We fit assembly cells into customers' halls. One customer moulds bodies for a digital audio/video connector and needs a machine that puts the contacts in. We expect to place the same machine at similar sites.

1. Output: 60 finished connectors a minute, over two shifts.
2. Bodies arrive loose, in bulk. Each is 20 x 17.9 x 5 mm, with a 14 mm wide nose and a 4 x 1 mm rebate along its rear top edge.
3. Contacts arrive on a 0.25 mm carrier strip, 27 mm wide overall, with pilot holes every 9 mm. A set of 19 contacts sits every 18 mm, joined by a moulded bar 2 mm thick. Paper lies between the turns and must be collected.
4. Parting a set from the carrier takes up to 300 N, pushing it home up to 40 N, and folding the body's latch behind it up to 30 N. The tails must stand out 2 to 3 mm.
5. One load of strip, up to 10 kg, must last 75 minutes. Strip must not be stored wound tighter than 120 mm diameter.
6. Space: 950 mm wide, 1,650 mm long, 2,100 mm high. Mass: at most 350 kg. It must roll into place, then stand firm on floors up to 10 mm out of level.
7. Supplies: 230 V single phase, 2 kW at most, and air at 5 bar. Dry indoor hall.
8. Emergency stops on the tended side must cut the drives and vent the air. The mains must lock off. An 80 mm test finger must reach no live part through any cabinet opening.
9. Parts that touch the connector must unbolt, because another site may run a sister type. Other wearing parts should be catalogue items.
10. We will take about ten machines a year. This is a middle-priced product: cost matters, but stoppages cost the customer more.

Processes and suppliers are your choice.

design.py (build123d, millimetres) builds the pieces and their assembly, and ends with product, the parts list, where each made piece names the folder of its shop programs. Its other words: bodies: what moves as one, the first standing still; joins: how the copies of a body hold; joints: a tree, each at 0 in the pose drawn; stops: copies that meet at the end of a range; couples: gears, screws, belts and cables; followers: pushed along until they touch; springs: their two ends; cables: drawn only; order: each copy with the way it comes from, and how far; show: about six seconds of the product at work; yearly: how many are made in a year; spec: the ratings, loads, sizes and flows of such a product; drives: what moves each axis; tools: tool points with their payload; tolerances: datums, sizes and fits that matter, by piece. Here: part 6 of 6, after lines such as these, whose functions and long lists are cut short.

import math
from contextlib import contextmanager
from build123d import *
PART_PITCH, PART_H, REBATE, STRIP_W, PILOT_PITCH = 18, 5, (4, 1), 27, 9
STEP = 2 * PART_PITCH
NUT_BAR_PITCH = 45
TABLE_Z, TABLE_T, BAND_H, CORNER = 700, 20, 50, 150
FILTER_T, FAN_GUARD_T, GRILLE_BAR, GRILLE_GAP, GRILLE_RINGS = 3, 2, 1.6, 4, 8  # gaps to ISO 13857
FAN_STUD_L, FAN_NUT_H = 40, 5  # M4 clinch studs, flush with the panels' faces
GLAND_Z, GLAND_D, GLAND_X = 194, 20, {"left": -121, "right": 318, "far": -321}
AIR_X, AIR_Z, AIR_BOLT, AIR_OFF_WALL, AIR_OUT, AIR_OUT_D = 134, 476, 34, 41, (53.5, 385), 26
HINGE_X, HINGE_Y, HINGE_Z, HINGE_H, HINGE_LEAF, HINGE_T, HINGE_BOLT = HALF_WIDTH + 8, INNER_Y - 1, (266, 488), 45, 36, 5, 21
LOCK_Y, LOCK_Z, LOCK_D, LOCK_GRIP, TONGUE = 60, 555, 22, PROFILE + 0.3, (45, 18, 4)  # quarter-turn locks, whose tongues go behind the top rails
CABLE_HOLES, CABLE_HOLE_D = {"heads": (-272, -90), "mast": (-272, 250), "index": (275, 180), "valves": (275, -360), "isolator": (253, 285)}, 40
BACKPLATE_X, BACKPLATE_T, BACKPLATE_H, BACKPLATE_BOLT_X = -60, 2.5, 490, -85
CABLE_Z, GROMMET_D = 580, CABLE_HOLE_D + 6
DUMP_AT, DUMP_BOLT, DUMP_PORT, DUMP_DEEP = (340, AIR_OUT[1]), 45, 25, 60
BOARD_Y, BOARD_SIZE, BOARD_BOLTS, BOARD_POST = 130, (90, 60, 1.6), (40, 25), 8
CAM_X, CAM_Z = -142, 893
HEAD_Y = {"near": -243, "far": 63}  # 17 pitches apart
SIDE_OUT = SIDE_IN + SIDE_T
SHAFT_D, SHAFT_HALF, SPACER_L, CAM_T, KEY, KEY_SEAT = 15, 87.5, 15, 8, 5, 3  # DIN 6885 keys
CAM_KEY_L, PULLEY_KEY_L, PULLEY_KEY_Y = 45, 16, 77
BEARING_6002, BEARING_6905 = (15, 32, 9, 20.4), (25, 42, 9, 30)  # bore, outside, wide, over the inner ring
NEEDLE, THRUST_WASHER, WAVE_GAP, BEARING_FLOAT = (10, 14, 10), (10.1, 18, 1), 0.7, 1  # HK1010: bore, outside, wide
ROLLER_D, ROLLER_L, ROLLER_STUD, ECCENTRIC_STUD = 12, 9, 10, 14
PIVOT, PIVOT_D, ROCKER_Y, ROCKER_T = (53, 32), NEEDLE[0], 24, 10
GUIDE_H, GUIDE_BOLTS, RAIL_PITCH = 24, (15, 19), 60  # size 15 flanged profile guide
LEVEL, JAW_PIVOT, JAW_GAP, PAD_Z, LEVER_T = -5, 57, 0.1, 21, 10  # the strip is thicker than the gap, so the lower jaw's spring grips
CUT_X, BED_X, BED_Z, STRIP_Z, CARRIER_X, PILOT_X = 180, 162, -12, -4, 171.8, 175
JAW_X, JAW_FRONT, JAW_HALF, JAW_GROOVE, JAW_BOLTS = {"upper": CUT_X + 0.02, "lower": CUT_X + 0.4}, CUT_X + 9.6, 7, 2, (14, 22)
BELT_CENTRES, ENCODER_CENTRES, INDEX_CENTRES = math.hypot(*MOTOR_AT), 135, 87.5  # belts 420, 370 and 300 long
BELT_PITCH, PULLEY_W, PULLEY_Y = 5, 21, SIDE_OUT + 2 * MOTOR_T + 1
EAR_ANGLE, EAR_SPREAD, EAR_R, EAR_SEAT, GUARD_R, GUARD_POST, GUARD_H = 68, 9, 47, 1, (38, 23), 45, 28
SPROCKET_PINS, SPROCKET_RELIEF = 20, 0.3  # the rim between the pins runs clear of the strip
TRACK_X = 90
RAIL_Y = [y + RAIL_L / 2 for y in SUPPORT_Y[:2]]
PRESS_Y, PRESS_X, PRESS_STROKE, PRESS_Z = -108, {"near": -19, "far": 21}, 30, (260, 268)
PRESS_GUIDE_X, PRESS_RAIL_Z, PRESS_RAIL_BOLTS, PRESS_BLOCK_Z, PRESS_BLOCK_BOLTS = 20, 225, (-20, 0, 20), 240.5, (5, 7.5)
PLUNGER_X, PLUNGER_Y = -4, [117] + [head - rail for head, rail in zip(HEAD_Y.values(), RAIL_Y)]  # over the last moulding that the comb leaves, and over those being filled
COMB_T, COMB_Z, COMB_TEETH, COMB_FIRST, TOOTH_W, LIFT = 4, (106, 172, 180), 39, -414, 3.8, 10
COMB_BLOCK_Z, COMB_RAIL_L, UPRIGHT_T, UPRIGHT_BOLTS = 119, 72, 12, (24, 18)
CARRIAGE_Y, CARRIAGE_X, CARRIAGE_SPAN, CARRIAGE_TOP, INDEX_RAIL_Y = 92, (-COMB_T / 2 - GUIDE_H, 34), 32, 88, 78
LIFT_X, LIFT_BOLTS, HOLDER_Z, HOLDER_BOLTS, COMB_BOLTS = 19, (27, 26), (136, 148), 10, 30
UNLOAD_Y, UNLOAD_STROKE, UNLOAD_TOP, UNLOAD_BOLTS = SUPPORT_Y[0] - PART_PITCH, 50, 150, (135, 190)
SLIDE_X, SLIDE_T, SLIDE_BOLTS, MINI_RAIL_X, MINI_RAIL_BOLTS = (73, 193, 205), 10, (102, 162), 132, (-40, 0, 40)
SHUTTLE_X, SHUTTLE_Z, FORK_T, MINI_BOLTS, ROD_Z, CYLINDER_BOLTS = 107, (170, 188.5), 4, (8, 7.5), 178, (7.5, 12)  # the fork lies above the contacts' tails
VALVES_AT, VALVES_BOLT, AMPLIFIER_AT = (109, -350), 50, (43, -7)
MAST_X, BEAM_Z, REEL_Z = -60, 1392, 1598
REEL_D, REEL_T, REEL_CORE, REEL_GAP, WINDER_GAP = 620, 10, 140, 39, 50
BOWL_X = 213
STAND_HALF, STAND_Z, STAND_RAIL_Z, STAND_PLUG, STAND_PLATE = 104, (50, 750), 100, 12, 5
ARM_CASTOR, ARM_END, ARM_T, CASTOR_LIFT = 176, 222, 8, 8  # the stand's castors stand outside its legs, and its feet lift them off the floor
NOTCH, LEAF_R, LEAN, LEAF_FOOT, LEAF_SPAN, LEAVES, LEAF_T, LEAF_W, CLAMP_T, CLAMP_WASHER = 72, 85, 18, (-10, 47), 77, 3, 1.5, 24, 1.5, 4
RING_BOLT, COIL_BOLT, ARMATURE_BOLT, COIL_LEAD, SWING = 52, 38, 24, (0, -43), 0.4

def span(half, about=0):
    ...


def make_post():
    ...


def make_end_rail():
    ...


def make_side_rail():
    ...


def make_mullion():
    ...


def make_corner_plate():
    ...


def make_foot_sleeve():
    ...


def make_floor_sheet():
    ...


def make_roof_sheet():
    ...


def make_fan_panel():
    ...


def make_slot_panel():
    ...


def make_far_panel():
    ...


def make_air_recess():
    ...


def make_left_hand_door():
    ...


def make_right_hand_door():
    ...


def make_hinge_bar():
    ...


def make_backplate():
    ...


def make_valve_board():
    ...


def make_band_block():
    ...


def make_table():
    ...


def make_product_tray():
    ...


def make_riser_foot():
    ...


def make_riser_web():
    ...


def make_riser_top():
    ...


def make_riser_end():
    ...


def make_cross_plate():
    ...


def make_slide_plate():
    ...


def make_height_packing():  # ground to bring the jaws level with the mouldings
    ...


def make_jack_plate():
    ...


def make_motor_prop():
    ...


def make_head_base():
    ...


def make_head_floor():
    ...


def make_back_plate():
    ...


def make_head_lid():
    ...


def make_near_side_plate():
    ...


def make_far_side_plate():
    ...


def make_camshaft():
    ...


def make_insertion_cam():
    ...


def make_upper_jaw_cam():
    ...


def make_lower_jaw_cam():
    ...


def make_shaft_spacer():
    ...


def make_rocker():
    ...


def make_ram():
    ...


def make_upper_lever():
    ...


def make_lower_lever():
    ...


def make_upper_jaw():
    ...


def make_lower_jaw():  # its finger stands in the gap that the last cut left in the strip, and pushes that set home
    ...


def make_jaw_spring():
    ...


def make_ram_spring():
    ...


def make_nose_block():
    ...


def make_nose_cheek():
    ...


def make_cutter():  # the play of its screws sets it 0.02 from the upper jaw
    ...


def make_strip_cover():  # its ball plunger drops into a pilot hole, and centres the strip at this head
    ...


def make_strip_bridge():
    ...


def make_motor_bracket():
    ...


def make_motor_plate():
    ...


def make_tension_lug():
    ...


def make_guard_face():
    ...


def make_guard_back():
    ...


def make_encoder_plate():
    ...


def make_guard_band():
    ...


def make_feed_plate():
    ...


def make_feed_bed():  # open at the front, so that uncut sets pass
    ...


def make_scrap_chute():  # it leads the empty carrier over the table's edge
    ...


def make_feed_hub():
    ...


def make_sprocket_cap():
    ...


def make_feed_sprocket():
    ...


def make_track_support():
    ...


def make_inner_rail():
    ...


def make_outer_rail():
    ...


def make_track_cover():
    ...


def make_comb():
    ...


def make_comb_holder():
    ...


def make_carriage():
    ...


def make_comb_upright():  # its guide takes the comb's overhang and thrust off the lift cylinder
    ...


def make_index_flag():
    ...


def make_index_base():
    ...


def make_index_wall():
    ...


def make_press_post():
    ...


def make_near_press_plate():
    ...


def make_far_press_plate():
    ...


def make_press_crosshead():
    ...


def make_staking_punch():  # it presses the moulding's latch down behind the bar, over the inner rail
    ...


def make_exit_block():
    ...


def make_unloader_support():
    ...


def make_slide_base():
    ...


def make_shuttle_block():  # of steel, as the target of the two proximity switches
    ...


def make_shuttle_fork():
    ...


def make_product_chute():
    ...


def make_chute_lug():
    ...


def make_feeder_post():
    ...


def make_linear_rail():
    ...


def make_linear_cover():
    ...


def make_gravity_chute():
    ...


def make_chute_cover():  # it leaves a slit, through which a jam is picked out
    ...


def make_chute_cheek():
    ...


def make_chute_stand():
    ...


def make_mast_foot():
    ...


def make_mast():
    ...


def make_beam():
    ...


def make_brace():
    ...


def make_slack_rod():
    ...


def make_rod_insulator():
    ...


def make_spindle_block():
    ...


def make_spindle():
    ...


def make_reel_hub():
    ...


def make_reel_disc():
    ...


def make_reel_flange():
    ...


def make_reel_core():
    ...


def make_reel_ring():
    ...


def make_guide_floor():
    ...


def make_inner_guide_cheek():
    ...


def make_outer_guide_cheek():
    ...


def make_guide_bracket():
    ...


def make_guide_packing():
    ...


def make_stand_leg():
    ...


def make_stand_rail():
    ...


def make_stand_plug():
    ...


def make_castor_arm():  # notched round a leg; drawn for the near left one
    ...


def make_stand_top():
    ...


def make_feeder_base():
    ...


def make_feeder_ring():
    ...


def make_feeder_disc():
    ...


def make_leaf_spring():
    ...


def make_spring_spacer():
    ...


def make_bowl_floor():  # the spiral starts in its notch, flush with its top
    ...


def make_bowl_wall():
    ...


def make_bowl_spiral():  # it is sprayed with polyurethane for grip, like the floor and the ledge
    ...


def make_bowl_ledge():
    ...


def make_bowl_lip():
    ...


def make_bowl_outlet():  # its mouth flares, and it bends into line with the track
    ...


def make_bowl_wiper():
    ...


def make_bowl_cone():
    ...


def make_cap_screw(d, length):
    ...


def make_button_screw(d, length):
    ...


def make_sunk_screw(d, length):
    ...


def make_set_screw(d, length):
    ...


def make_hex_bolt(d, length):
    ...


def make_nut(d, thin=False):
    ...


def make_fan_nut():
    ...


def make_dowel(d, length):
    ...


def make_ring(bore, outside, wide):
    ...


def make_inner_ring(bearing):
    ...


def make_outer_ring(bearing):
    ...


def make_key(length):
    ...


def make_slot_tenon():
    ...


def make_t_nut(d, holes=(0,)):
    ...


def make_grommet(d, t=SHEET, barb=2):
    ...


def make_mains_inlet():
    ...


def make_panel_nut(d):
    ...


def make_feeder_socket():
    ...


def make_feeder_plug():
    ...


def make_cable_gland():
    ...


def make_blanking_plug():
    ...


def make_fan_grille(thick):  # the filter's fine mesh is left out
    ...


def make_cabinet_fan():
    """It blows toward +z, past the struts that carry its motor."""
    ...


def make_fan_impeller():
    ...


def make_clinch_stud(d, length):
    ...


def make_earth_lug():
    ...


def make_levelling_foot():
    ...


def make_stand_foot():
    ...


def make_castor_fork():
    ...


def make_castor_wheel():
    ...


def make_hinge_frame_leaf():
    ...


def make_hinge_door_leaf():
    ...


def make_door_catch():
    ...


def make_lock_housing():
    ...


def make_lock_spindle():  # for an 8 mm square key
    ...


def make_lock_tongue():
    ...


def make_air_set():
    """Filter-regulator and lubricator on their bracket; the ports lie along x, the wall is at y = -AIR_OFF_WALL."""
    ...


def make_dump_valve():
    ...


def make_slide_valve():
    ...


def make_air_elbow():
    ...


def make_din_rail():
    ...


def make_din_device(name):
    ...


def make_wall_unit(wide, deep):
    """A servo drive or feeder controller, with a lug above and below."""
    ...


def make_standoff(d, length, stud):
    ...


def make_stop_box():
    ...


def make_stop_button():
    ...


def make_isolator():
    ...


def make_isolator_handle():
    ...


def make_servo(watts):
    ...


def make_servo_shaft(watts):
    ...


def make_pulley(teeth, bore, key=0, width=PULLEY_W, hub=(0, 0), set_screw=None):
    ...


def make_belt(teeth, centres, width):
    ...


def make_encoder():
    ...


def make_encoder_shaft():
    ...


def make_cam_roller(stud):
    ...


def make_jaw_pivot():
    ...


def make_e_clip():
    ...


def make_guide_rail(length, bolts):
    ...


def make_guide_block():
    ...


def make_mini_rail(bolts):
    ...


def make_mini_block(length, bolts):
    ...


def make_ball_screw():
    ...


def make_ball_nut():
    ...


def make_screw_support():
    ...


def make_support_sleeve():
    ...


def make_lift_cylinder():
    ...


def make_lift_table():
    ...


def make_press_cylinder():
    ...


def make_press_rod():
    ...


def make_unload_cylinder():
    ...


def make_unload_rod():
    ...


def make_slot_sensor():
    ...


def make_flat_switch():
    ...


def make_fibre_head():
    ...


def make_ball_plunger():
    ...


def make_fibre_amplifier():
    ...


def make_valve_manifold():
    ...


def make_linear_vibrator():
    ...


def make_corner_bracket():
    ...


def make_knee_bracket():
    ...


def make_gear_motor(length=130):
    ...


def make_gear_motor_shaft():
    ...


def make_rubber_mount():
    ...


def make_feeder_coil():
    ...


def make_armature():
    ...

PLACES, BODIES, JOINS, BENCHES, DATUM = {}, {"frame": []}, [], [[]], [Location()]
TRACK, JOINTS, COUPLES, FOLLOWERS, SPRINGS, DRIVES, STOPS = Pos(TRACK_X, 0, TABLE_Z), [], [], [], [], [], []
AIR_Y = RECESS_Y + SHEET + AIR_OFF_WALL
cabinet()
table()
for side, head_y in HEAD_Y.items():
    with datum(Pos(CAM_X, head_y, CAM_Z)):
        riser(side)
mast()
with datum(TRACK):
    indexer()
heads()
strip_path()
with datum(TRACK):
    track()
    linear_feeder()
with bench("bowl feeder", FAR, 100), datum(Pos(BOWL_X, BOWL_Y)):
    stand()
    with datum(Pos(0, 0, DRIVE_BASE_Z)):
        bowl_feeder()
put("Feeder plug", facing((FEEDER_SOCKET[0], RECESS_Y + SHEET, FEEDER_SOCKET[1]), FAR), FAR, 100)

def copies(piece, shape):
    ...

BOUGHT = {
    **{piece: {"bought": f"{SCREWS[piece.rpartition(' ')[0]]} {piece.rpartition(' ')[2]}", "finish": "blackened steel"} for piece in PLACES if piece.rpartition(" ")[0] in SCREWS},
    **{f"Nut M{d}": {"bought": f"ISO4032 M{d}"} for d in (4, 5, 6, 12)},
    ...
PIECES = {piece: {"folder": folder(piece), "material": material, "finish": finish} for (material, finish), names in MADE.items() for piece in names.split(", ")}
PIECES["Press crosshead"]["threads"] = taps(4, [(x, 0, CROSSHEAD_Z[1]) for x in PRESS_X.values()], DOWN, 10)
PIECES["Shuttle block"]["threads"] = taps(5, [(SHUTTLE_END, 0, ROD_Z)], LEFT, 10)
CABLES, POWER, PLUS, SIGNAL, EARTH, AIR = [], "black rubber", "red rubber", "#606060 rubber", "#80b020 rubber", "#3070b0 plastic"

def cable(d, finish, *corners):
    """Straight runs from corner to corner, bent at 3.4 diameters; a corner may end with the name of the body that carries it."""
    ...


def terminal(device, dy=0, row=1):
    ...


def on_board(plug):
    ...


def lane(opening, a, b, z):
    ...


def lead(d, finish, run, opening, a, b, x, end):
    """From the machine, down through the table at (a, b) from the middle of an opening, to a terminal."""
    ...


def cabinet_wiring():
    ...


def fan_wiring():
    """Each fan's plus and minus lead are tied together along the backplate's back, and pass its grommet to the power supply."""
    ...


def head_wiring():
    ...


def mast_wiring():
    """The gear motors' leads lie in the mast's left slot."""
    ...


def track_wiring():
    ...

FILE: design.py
def air_lines():
    x, y = TRACK_X + VALVES_AT[0], VALVES_AT[1]
    out = (AIR_OUT[0], AIR_Y)
    z, (port_out, port_in) = AIR_OUT[1], span(DUMP_PORT, DUMP_AT[0])
    cable(10, AIR, (*out, AIR_Z - 26), (*out, z), (AIR_OUT[0], port_in, z), (BACKPLATE_X + DUMP_DEEP, port_in, z))
    cable(10, AIR, (BACKPLATE_X + DUMP_DEEP, port_out, z), (lane("valves", 3, 0, 0)[0], port_out, z), lane("valves", 3, 0, z), lane("valves", 3, 0, TABLE_Z + 14), (x + 14, CABLE_HOLES["valves"][1], TABLE_Z + 14))
    lead(5, SIGNAL, [(x + 12, y + 10, TABLE_Z + 105), (x + 40, y + 1, TABLE_Z + 105)], "valves", -10, 11, 243, on_board("valves"))
    for k in range(2):
        port, side, z = TABLE_Z + 80 - 25 * k, 22 + 8 * k, TABLE_Z + ROD_Z + 4 - 8 * k
        end = TRACK_X + SLIDE_X[2] + 10 + 66 * k
        cable(4, AIR, (x + 14, y - 30, port), (x + 14 + side, y - 30, port), (x + 14 + side, y - 30, z), (end, y - 30, z), (end, UNLOAD_Y + 17, z))
        z, rise = TABLE_Z + PRESS_Z[1] + 7 + 43 * k, x - 30 - side
        cable(4, AIR, (x - 14, y - 10, port), (rise, y - 10, port), (rise, y - 10, 930), (rise, y + 25, 930), (rise, y + 25, z), (TRACK_X + PRESS_X["near"], y + 25, z), (TRACK_X + PRESS_X["near"], RAIL_Y[0] + PRESS_Y + 8, z))
        rise, far = x - 14 - side, RAIL_Y[1] + PRESS_Y
        cable(4, AIR, (x - 14, y + 10, port), (rise, y + 10, port), (rise, y + 10, 850), (rise, far, 850), (rise, far, z), (TRACK_X + PRESS_X["far"] + 8, far, z))
        loop, z = x - 8 + 12 * k, TABLE_Z + CARRIAGE_TOP + 28 - 18 * k
        cable(4, AIR, (loop, y + 39, port), (loop, y + 80 + 8 * k, port), (loop, y + 80 + 8 * k, 825), (loop, 150, 825), (loop, 190, z), (TRACK_X + LIFT_X + 6, 190, z, "index"), (TRACK_X + LIFT_X + 6, CARRIAGE_Y + 31, z, "index"))
    for k, (x, rail) in enumerate(zip(PRESS_X.values(), RAIL_Y)):
        opening, y, z = ("valves", "index")[k], rail + PRESS_Y - 4, TABLE_Z + PRESS_Z[1] + 37
        lead(2.5, SIGNAL, [(TRACK_X + x + 8.5, y, z), (TRACK_X + 40, y, z), (TRACK_X + 40, y, 845), *[(lane("index", -3, 0, 0)[0], y, 845)] * k], opening, -15 + 12 * k, -4 - 10 * k, 248 - 8 * k, terminal("PLC", -36 + 48 * k))
    x, z = TRACK_X + LIFT_X - 4, TABLE_Z + CARRIAGE_TOP + 19
    lead(2.5, SIGNAL, [(x, CARRIAGE_Y + 31, z, "index"), (x, 200, z, "index"), (215, 200, z), (215, 150, z), (lane("index", 5, 0, 0)[0], 150, z)], "index", 5, -12, 252, terminal("PLC", 4))


cabinet_wiring()
fan_wiring()
head_wiring()
mast_wiring()
track_wiring()
air_lines()


def cycle(n):
    """The comb steps two mouldings on and holds them while the heads insert and the presses stake. With the jaws open
    the strip is fed, the comb goes back and the unloader draws a pair off; then the jaws grip and shear the next sets."""
    def cams(angle):
        return {f"{which} camshaft": 360 * (n - 1) + angle for which in HEAD_Y}

    feed = {"strip feed": n * STEP / PILOT_PITCH * 360 / SPROCKET_PINS, "reel": 15 * n, "paper winder": 165 * n}
    return [{"move": {"comb lift": LIFT, "bowl": SWING}, "seconds": 0.3},
            {"move": {"index": STEP, "bowl": -SWING}, "seconds": 0.5},
            {"move": {**cams(155), "near press": PRESS_STROKE, "far press": PRESS_STROKE, "bowl": SWING}, "seconds": 0.8},
            {"move": {**cams(200), "comb lift": 0, "near press": 0, "far press": 0, "bowl": -SWING}, "seconds": 0.3},
            {"move": {**cams(295), **feed, "index": 0, "unloader": UNLOAD_STROKE, "bowl": SWING}, "seconds": 0.6},
            {"move": {**cams(360), "unloader": 0, "bowl": 0}, "seconds": 0.5}]


SHOW = cycle(1) + cycle(2)


if __name__ == "__main__":
    assembly = Compound(children=[
        *copies("End rail", make_end_rail()),  # End rail
        *copies("Mullion", make_mullion()),  # Mullion
        *copies("Post", make_post()),  # Post
        *copies("Side rail", make_side_rail()),  # Side rail
        *copies("Floor sheet", make_floor_sheet()),  # Floor sheet
        *copies("Corner plate", make_corner_plate()),  # Corner plate
        *copies("Foot sleeve", make_foot_sleeve()),  # Foot sleeve
        *copies("Castor fork", make_castor_fork()),  # Castor fork
        *copies("Castor wheel", make_castor_wheel()),  # Castor wheel
        *copies("Levelling foot", make_levelling_foot()),  # Levelling foot
        *copies("Fan panel", make_fan_panel()),  # Fan panel
        *copies("Slot panel", make_slot_panel()),  # Slot panel
        *copies("Far panel", make_far_panel()),  # Far panel
        *copies("Air recess", make_air_recess()),  # Air recess
        *copies("Recess grommet", make_grommet(AIR_OUT_D)),  # Recess grommet
        *copies("Mains inlet", make_mains_inlet()),  # Mains inlet
        *copies("Inlet nut", make_panel_nut(GLAND_D)),  # Inlet nut
        *copies("Feeder socket", make_feeder_socket()),  # Feeder socket
        *copies("Feeder plug", make_feeder_plug()),  # Feeder plug
        *copies("Clinch stud", make_clinch_stud(5, 12)),  # Clinch stud
        *copies("Left blanking plug", make_blanking_plug()),  # Left blanking plug
        *copies("Right blanking plug", make_blanking_plug()),  # Right blanking plug
        *copies("Blanking plug nut", make_panel_nut(GLAND_D)),  # Blanking plug nut
        *copies("Fan stud", make_clinch_stud(4, FAN_STUD_L)),  # Fan stud
        *copies("Fan filter", make_fan_grille(FILTER_T)),  # Fan filter
        *copies("Cabinet fan", make_cabinet_fan()),  # Cabinet fan
        *copies("Fan impeller", make_fan_impeller()),  # Fan impeller
        *copies("Fan guard", make_fan_grille(FAN_GUARD_T)),  # Fan guard
        *copies("Fan nut", make_fan_nut()),  # Fan nut
        *copies("Air set", make_air_set()),  # Air set
        *copies("Slide valve", make_slide_valve()),  # Slide valve
        *copies("Air elbow", make_air_elbow()),  # Air elbow
        *copies("Backplate", make_backplate()),  # Backplate
        *copies("Backplate grommet", make_grommet(GROMMET_D, BACKPLATE_T)),  # Backplate grommet
        *copies("DIN rail", make_din_rail()),  # DIN rail
        *copies("Main breaker", make_din_device("Main breaker")),  # Main breaker
        *copies("Mains filter", make_din_device("Mains filter")),  # Mains filter
        *copies("Contactor", make_din_device("Contactor")),  # Contactor
        *copies("Safety relay", make_din_device("Safety relay")),  # Safety relay
        *copies("Power supply", make_din_device("Power supply")),  # Power supply
        *copies("PLC", make_din_device("PLC")),  # PLC
        *copies("Terminal strip", make_din_device("Terminal strip")),  # Terminal strip
        *copies("Reel controller", make_din_device("Reel controller")),  # Reel controller

        *copies("Dump valve", make_dump_valve()),  # Dump valve
        *copies("Head servo drive", make_wall_unit(55, 130)),  # Head servo drive
        *copies("Small servo drive", make_wall_unit(40, 130)),  # Small servo drive
        *copies("Feeder controller", make_wall_unit(110, 70)),  # Feeder controller
        *copies("Earth lug with lock washer", make_earth_lug()),  # Earth lug with lock washer
        *copies("Earth stud", make_button_screw(5, 12)),  # Earth stud
        *copies("Board standoff", make_standoff(3, BOARD_POST, 5)),  # Board standoff
        *copies("Valve board", make_valve_board()),  # Valve board
        *copies("Door catch", make_door_catch()),  # Door catch
        *copies("Roof sheet", make_roof_sheet()),  # Roof sheet
        *copies("Roof grommet", make_grommet(GROMMET_D)),  # Roof grommet
        *copies("Band block", make_band_block()),  # Band block
        *copies("Table", make_table()),  # Table
        *copies("Track support", make_track_support()),  # Track support
        *copies("Slot tenon", make_slot_tenon()),  # Slot tenon
        *copies("Unloader support", make_unloader_support()),  # Unloader support
        *copies("Product chute", make_product_chute()),  # Product chute
        *copies("Chute lug", make_chute_lug()),  # Chute lug
        *copies("Slide base", make_slide_base()),  # Slide base
        *copies("Miniature rail", make_mini_rail(MINI_RAIL_BOLTS)),  # Miniature rail
        *copies("Unloader cylinder", make_unload_cylinder()),  # Unloader cylinder
        *copies("Unloader rod", make_unload_rod()),  # Unloader rod
        *copies("Miniature block", make_mini_block(40, MINI_BOLTS)),  # Miniature block
        *copies("Shuttle block", make_shuttle_block()),  # Shuttle block
        *copies("Proximity switch", make_flat_switch()),  # Proximity switch
        *copies("Stop box", make_stop_box()),  # Stop box
        *copies("Emergency stop button", make_stop_button()),  # Emergency stop button
        *copies("Isolator", make_isolator()),  # Isolator
        *copies("Isolator handle", make_isolator_handle()),  # Isolator handle
        *copies("Product tray", make_product_tray()),  # Product tray
        *copies("Riser foot", make_riser_foot()),  # Riser foot
        *copies("Riser web", make_riser_web()),  # Riser web
        *copies("Riser top", make_riser_top()),  # Riser top
        *copies("Near riser end", make_riser_end()),  # Near riser end
        *copies("Motor prop", make_motor_prop()),  # Motor prop
        *copies("Cross plate", make_cross_plate()),  # Cross plate
        *copies("Slide plate", make_slide_plate()),  # Slide plate
        *copies("Height packing", make_height_packing()),  # Height packing
        *copies("Dowel 6x45", make_dowel(6, 45)),  # Dowel 6x45
        *copies("Jack plate", make_jack_plate()),  # Jack plate
        *copies("Far riser end", make_riser_end()),  # Far riser end
        *copies("Mast foot", make_mast_foot()),  # Mast foot
        *copies("Mast", make_mast()),  # Mast
        *copies("Beam", make_beam()),  # Beam
        *copies("Corner bracket", make_corner_bracket()),  # Corner bracket
        *copies("Brace", make_brace()),  # Brace
        *copies("Knee bracket", make_knee_bracket()),  # Knee bracket
        *copies("Rod insulator", make_rod_insulator()),  # Rod insulator
        *copies("Slack rod", make_slack_rod()),  # Slack rod
        *copies("Guide bracket", make_guide_bracket()),  # Guide bracket
        *copies("Guide packing", make_guide_packing()),  # Guide packing
        *copies("Index base", make_index_base()),  # Index base
        *copies("Index rail", make_guide_rail(160, (-RAIL_PITCH, 0, RAIL_PITCH))),  # Index rail
        *copies("Guide block", make_guide_block()),  # Guide block
        *copies("Index wall", make_index_wall()),  # Index wall
        *copies("Slot sensor", make_slot_sensor()),  # Slot sensor
        *copies("Screw support", make_screw_support()),  # Screw support
        *copies("Support sleeve", make_support_sleeve()),  # Support sleeve
        *copies("Carriage", make_carriage()),  # Carriage
        *copies("Ball screw", make_ball_screw()),  # Ball screw
        *copies("Ball nut", make_ball_nut()),  # Ball nut
        *copies("Comb upright", make_comb_upright()),  # Comb upright
        *copies("Comb rail", make_guide_rail(COMB_RAIL_L, span(RAIL_PITCH / 2))),  # Comb rail
        *copies("Index flag", make_index_flag()),  # Index flag
        *copies("Lift cylinder", make_lift_cylinder()),  # Lift cylinder
        *copies("Lift table", make_lift_table()),  # Lift table
        *copies("Comb holder", make_comb_holder()),  # Comb holder
        *copies("Motor plate", make_motor_plate()),  # Motor plate
        *copies("Tension lug", make_tension_lug()),  # Tension lug
        *copies("Servo 200 W", make_servo(200)),  # Servo 200 W
        *copies("Servo shaft 200 W", make_servo_shaft(200)),  # Servo shaft 200 W
        *copies("Index motor pulley", make_pulley(25, 11, 4, set_screw=(4, PULLEY_W / 2))),  # Index motor pulley
        *copies("Screw pulley", make_pulley(25, 10, 3, set_screw=(4, PULLEY_W / 2))),  # Screw pulley
        *copies("Index belt", make_belt((25, 25), INDEX_CENTRES, 15)),  # Index belt
        *copies("Comb", make_comb()),  # Comb
        *copies("Head floor", make_head_floor()),  # Head floor
        *copies("Ram rail", make_guide_rail(100, span(RAIL_PITCH / 2))),  # Ram rail
        *copies("Head base", make_head_base()),  # Head base
        *copies("Ram", make_ram()),  # Ram
        *copies("Cam roller", make_cam_roller(ROLLER_STUD)),  # Cam roller
        *copies("Eccentric cam roller", make_cam_roller(ECCENTRIC_STUD)),  # Eccentric cam roller
        *copies("Jaw spring", make_jaw_spring()),  # Jaw spring
        *copies("Upper lever", make_upper_lever()),  # Upper lever
        *copies("Needle bearing", make_ring(NEEDLE[0] + 0.02, *NEEDLE[1:])),  # Needle bearing
        *copies("Thrust washer", make_ring(*THRUST_WASHER)),  # Thrust washer
        *copies("Jaw pivot", make_jaw_pivot()),  # Jaw pivot
        *copies("Wave washer M10", make_ring(10.5, 20, 0.5)),  # Wave washer M10
        *copies("E-clip 8", make_e_clip()),  # E-clip 8
        *copies("Lower lever", make_lower_lever()),  # Lower lever
        *copies("Upper jaw", make_upper_jaw()),  # Upper jaw
        *copies("Lower jaw", make_lower_jaw()),  # Lower jaw
        *copies("Camshaft", make_camshaft()),  # Camshaft
        *copies("Cam key", make_key(CAM_KEY_L)),  # Cam key
        *copies("Insertion cam", make_insertion_cam()),  # Insertion cam
        *copies("Upper jaw cam", make_upper_jaw_cam()),  # Upper jaw cam
        *copies("Shaft spacer", make_shaft_spacer()),  # Shaft spacer
        *copies("Lower jaw cam", make_lower_jaw_cam()),  # Lower jaw cam
        *copies("Rocker pivot", make_dowel(PIVOT_D, 2 * SIDE_OUT)),  # Rocker pivot
        *copies("Rocker", make_rocker()),  # Rocker
        *copies("Bearing wave spring", make_ring(26, 31.5, BEARING_FLOAT)),  # Bearing wave spring
        *copies("Near side plate", make_near_side_plate()),  # Near side plate
        *copies("Camshaft bearing outer ring", make_outer_ring(BEARING_6002)),  # Camshaft bearing outer ring
        *copies("Camshaft bearing inner ring", make_inner_ring(BEARING_6002)),  # Camshaft bearing inner ring
        *copies("Dowel 6x20", make_dowel(6, 20)),  # Dowel 6x20
        *copies("Back plate", make_back_plate()),  # Back plate
        *copies("Head lid", make_head_lid()),  # Head lid
        *copies("Far side plate", make_far_side_plate()),  # Far side plate
        *copies("Ram spring", make_ram_spring()),  # Ram spring
        *copies("Nose block", make_nose_block()),  # Nose block
        *copies("Nose cheek", make_nose_cheek()),  # Nose cheek
        *copies("Cutter", make_cutter()),  # Cutter
        *copies("Strip cover", make_strip_cover()),  # Strip cover
        *copies("Motor bracket", make_motor_bracket()),  # Motor bracket
        *copies("Servo 400 W", make_servo(400)),  # Servo 400 W
        *copies("Servo shaft 400 W", make_servo_shaft(400)),  # Servo shaft 400 W
        *copies("Motor pulley", make_pulley(20, 14, 5, set_screw=(4, PULLEY_W / 2))),  # Motor pulley
        *copies("Guard back", make_guard_back()),  # Guard back
        *copies("Pulley key", make_key(PULLEY_KEY_L)),  # Pulley key
        *copies("Camshaft pulley", make_pulley(40, SHAFT_D, KEY, hub=(5, 0))),  # Camshaft pulley
        *copies("Shaft end washer", make_ring(5.5, 20, 2.5)),  # Shaft end washer
        *copies("Shaft end screw, thread lock", make_button_screw(5, 12)),  # Shaft end screw, thread lock
        *copies("Encoder drive pulley", make_pulley(20, SHAFT_D, KEY, 15, (11, 0))),  # Encoder drive pulley
        *copies("Head belt", make_belt((40, 20), BELT_CENTRES, 15)),  # Head belt
        *copies("Guard post", make_standoff(5, GUARD_POST, 9)),  # Guard post
        *copies("Encoder plate", make_encoder_plate()),  # Encoder plate
        *copies("Guard band", make_guard_band()),  # Guard band
        *copies("Encoder", make_encoder()),  # Encoder
        *copies("Encoder shaft", make_encoder_shaft()),  # Encoder shaft
        *copies("Encoder pulley", make_pulley(20, 6, 0, 15, (0, 5), (3, 17.5))),  # Encoder pulley
        *copies("Encoder belt", make_belt((20, 20), ENCODER_CENTRES, 10)),  # Encoder belt
        *copies("Feed plate", make_feed_plate()),  # Feed plate
        *copies("Feed hub", make_feed_hub()),  # Feed hub
        *copies("Feed sprocket", make_feed_sprocket()),  # Feed sprocket
        *copies("Sprocket cap", make_sprocket_cap()),  # Sprocket cap
        *copies("Feed bed", make_feed_bed()),  # Feed bed
        *copies("Scrap chute", make_scrap_chute()),  # Scrap chute
        *copies("Guard face", make_guard_face()),  # Guard face
        *copies("Strip bridge", make_strip_bridge()),  # Strip bridge
        *copies("Guide floor", make_guide_floor()),  # Guide floor
        *copies("Inner guide cheek", make_inner_guide_cheek()),  # Inner guide cheek
        *copies("Outer guide cheek", make_outer_guide_cheek()),  # Outer guide cheek
        *copies("Spindle block", make_spindle_block()),  # Spindle block
        *copies("Spindle", make_spindle()),  # Spindle
        *copies("Spindle bearing outer ring", make_outer_ring(BEARING_6905)),  # Spindle bearing outer ring
        *copies("Spindle bearing inner ring", make_inner_ring(BEARING_6905)),  # Spindle bearing inner ring
        *copies("Gear motor", make_gear_motor(165)),  # Gear motor
        *copies("Gear motor shaft", make_gear_motor_shaft()),  # Gear motor shaft
        *copies("Torque motor", make_gear_motor()),  # Torque motor
        *copies("Torque motor shaft", make_gear_motor_shaft()),  # Torque motor shaft
        *copies("Reel hub", make_reel_hub()),  # Reel hub
        *copies("Reel disc", make_reel_disc()),  # Reel disc
        *copies("Reel flange", make_reel_flange()),  # Reel flange
        *copies("Reel core", make_reel_core()),  # Reel core
        *copies("Reel ring", make_reel_ring()),  # Reel ring
        *copies("Inner rail", make_inner_rail()),  # Inner rail
        *copies("Outer rail", make_outer_rail()),  # Outer rail
        *copies("Exit block", make_exit_block()),  # Exit block
        *copies("Shuttle fork", make_shuttle_fork()),  # Shuttle fork
        *copies("Track cover", make_track_cover()),  # Track cover
        *copies("Fibre head", make_fibre_head()),  # Fibre head
        *copies("Ball plunger", make_ball_plunger()),  # Ball plunger
        *copies("Fibre amplifier", make_fibre_amplifier()),  # Fibre amplifier
        *copies("Near press plate", make_near_press_plate()),  # Near press plate
        *copies("Press cylinder", make_press_cylinder()),  # Press cylinder
        *copies("Press rod", make_press_rod()),  # Press rod
        *copies("Press crosshead", make_press_crosshead()),  # Press crosshead
        *copies("Staking punch", make_staking_punch()),  # Staking punch
        *copies("Press post", make_press_post()),  # Press post
        *copies("Press rail", make_mini_rail(PRESS_RAIL_BOLTS)),  # Press rail
        *copies("Press block", make_mini_block(29, PRESS_BLOCK_BOLTS)),  # Press block
        *copies("Far press plate", make_far_press_plate()),  # Far press plate
        *copies("Valve manifold", make_valve_manifold()),  # Valve manifold
        *copies("Feeder post", make_feeder_post()),  # Feeder post
        *copies("Linear vibrator", make_linear_vibrator()),  # Linear vibrator
        *copies("Linear rail", make_linear_rail()),  # Linear rail
        *copies("Linear cover", make_linear_cover()),  # Linear cover
        *copies("Chute stand", make_chute_stand()),  # Chute stand
        *copies("Gravity chute", make_gravity_chute()),  # Gravity chute
        *copies("Chute cheek", make_chute_cheek()),  # Chute cheek
        *copies("Chute cover", make_chute_cover()),  # Chute cover
        *copies("Stand top", make_stand_top()),  # Stand top
        *copies("Stand leg", make_stand_leg()),  # Stand leg
        *copies("Stand plug", make_stand_plug()),  # Stand plug
        *copies("Stand rail", make_stand_rail()),  # Stand rail
        *copies("Castor arm", make_castor_arm()),  # Castor arm
        *copies("Stand grommet", make_grommet(GLAND_D, STAND_PLATE, 0.6)),  # Stand grommet
        *copies("Stand foot", make_stand_foot()),  # Stand foot
        *copies("Feeder base", make_feeder_base()),  # Feeder base
        *copies("Cable gland", make_cable_gland()),  # Cable gland
        *copies("Feeder ring", make_feeder_ring()),  # Feeder ring
        *copies("Rubber mount", make_rubber_mount()),  # Rubber mount
        *copies("Feeder coil", make_feeder_coil()),  # Feeder coil
        *copies("Armature", make_armature()),  # Armature
        *copies("Feeder disc", make_feeder_disc()),  # Feeder disc
        *copies("Spring spacer", make_spring_spacer()),  # Spring spacer
        *copies("Leaf spring", make_leaf_spring()),  # Leaf spring
        *copies("Clamp washer", make_ring(8.4, 21, CLAMP_WASHER)),  # Clamp washer
        *copies("Bowl floor", make_bowl_floor()),  # Bowl floor
        *copies("Bowl spiral", make_bowl_spiral()),  # Bowl spiral
        *copies("Bowl wall", make_bowl_wall()),  # Bowl wall
        *copies("Bowl outlet", make_bowl_outlet()),  # Bowl outlet
        *copies("Bowl ledge", make_bowl_ledge()),  # Bowl ledge
        *copies("Bowl wiper", make_bowl_wiper()),  # Bowl wiper
        *copies("Bowl lip", make_bowl_lip()),  # Bowl lip
        *copies("Bowl cone", make_bowl_cone()),  # Bowl cone
        *copies("Left-hand door", make_left_hand_door()),  # Left-hand door
        *copies("Right-hand door", make_right_hand_door()),  # Right-hand door
        *copies("Lock housing", make_lock_housing()),  # Lock housing
        *copies("Lock spindle", make_lock_spindle()),  # Lock spindle
        *copies("Lock nut", make_panel_nut(LOCK_D)),  # Lock nut
        *copies("Lock tongue", make_lock_tongue()),  # Lock tongue
        *copies("Hinge bar", make_hinge_bar()),  # Hinge bar
        *copies("Hinge frame leaf", make_hinge_frame_leaf()),  # Hinge frame leaf
        *copies("Hinge door leaf", make_hinge_door_leaf()),  # Hinge door leaf
        *copies("Button screw M3x6", make_button_screw(3, 6)),  # Button screw M3x6
        *copies("Button screw M3x8", make_button_screw(3, 8)),  # Button screw M3x8
        *copies("Button screw M3x16", make_button_screw(3, 16)),  # Button screw M3x16
        *copies("Button screw M4x6", make_button_screw(4, 6)),  # Button screw M4x6
        *copies("Button screw M4x10", make_button_screw(4, 10)),  # Button screw M4x10
        *copies("Button screw M5x8", make_button_screw(5, 8)),  # Button screw M5x8
        *copies("Button screw M5x16", make_button_screw(5, 16)),  # Button screw M5x16
        *copies("Button screw M5x20", make_button_screw(5, 20)),  # Button screw M5x20
        *copies("Button screw M6x8", make_button_screw(6, 8)),  # Button screw M6x8
        *copies("Button screw M6x12", make_button_screw(6, 12)),  # Button screw M6x12
        *copies("Cap screw M3x10", make_cap_screw(3, 10)),  # Cap screw M3x10
        *copies("Cap screw M3x12", make_cap_screw(3, 12)),  # Cap screw M3x12
        *copies("Cap screw M3x25", make_cap_screw(3, 25)),  # Cap screw M3x25
        *copies("Cap screw M3x35", make_cap_screw(3, 35)),  # Cap screw M3x35
        *copies("Cap screw M4x8", make_cap_screw(4, 8)),  # Cap screw M4x8
        *copies("Cap screw M4x12", make_cap_screw(4, 12)),  # Cap screw M4x12
        *copies("Cap screw M4x16", make_cap_screw(4, 16)),  # Cap screw M4x16
        *copies("Cap screw M4x20", make_cap_screw(4, 20)),  # Cap screw M4x20
        *copies("Cap screw M4x25", make_cap_screw(4, 25)),  # Cap screw M4x25
        *copies("Cap screw M4x30", make_cap_screw(4, 30)),  # Cap screw M4x30
        *copies("Cap screw M4x40", make_cap_screw(4, 40)),  # Cap screw M4x40
        *copies("Cap screw M5x12", make_cap_screw(5, 12)),  # Cap screw M5x12
        *copies("Cap screw M5x16", make_cap_screw(5, 16)),  # Cap screw M5x16
        *copies("Cap screw M5x20", make_cap_screw(5, 20)),  # Cap screw M5x20
        *copies("Cap screw M5x30", make_cap_screw(5, 30)),  # Cap screw M5x30
        *copies("Cap screw M5x45", make_cap_screw(5, 45)),  # Cap screw M5x45
        *copies("Cap screw M5x55", make_cap_screw(5, 55)),  # Cap screw M5x55
        *copies("Cap screw M5x90", make_cap_screw(5, 90)),  # Cap screw M5x90
        *copies("Cap screw M6x16", make_cap_screw(6, 16)),  # Cap screw M6x16
        *copies("Cap screw M6x20", make_cap_screw(6, 20)),  # Cap screw M6x20
        *copies("Cap screw M6x45", make_cap_screw(6, 45)),  # Cap screw M6x45
        *copies("Cap screw M6x100", make_cap_screw(6, 100)),  # Cap screw M6x100
        *copies("Cap screw M8x16", make_cap_screw(8, 16)),  # Cap screw M8x16
        *copies("Cap screw M8x25", make_cap_screw(8, 25)),  # Cap screw M8x25
        *copies("Cap screw M8x30", make_cap_screw(8, 30)),  # Cap screw M8x30
        *copies("Cap screw M8x45", make_cap_screw(8, 45)),  # Cap screw M8x45
        *copies("Cap screw M8x70", make_cap_screw(8, 70)),  # Cap screw M8x70
        *copies("Cap screw M10x40", make_cap_screw(10, 40)),  # Cap screw M10x40
        *copies("Hex bolt M4x12", make_hex_bolt(4, 12)),  # Hex bolt M4x12
        *copies("Hex bolt M8x25", make_hex_bolt(8, 25)),  # Hex bolt M8x25
        *copies("Nut M4", make_nut(4)),  # Nut M4
        *copies("Nut M5", make_nut(5)),  # Nut M5
        *copies("Nut M6", make_nut(6)),  # Nut M6
        *copies("Thin nut M6", make_nut(6, True)),  # Thin nut M6
        *copies("Nut M12", make_nut(12)),  # Nut M12
        *copies("Set screw M3x4", make_set_screw(3, 4)),  # Set screw M3x4
        *copies("Set screw M4x6", make_set_screw(4, 6)),  # Set screw M4x6
        *copies("Set screw M5x10", make_set_screw(5, 10)),  # Set screw M5x10
        *copies("Set screw M6x10", make_set_screw(6, 10)),  # Set screw M6x10
        *copies("Sunk screw M4x20", make_sunk_screw(4, 20)),  # Sunk screw M4x20
        *copies("Sunk screw M5x12", make_sunk_screw(5, 12)),  # Sunk screw M5x12
        *copies("Sunk screw M5x20", make_sunk_screw(5, 20)),  # Sunk screw M5x20
        *copies("Sunk screw M6x16", make_sunk_screw(6, 16)),  # Sunk screw M6x16
        *copies("Sunk screw M6x20", make_sunk_screw(6, 20)),  # Sunk screw M6x20
        *copies("Sunk screw M6x25", make_sunk_screw(6, 25)),  # Sunk screw M6x25
        *copies("Sunk screw M6x35", make_sunk_screw(6, 35)),  # Sunk screw M6x35
        *copies("Sunk screw M8x25", make_sunk_screw(8, 25)),  # Sunk screw M8x25
        *copies("Sunk screw M8x40", make_sunk_screw(8, 40)),  # Sunk screw M8x40
        *copies("Sunk screw M8x90", make_sunk_screw(8, 90)),  # Sunk screw M8x90
        *copies("Sunk screw M8x100", make_sunk_screw(8, 100)),  # Sunk screw M8x100
        *copies("T-nut M6", make_t_nut(6)),  # T-nut M6
        *copies("T-nut M8", make_t_nut(8)),  # T-nut M8
        *copies("T-nut bar M8", make_t_nut(8, (0, NUT_BAR_PITCH))),  # T-nut bar M8
    ])

product = {
    "name": "Connector assembly machine",
    "yearly": 10,
    "pieces": {**PIECES, **BOUGHT},
    "bodies": BODIES,
    "joins": JOINS,
    "joints": JOINTS,
    "stops": STOPS,
    "couples": COUPLES,
    "followers": FOLLOWERS,
    "springs": SPRINGS,
    "drives": DRIVES,
    "tools": [{"on": f"Upper jaw-{k + 1}", "at": [CAM_X + (CUT_X + JAW_FRONT) / 2, y, CAM_Z + LEVEL + JAW_GAP], "payload_kg": 0.005} for k, y in enumerate(HEAD_Y.values())],
    "cables": CABLES,
    "order": BENCHES[0],
    "show": SHOW,
    "tolerances": {"together": [["Riser top", plate] for plate in ("Cross plate", "Slide plate", "Height packing", "Head base")]},  # the heads' dowel holes
    "spec": {"grams": 299000, "size": [HINGE_X + 8 + BOWL_X + ARM_END, None, REEL_Z + REEL_D // 2], "volts": 230, "watts": 2000},
}
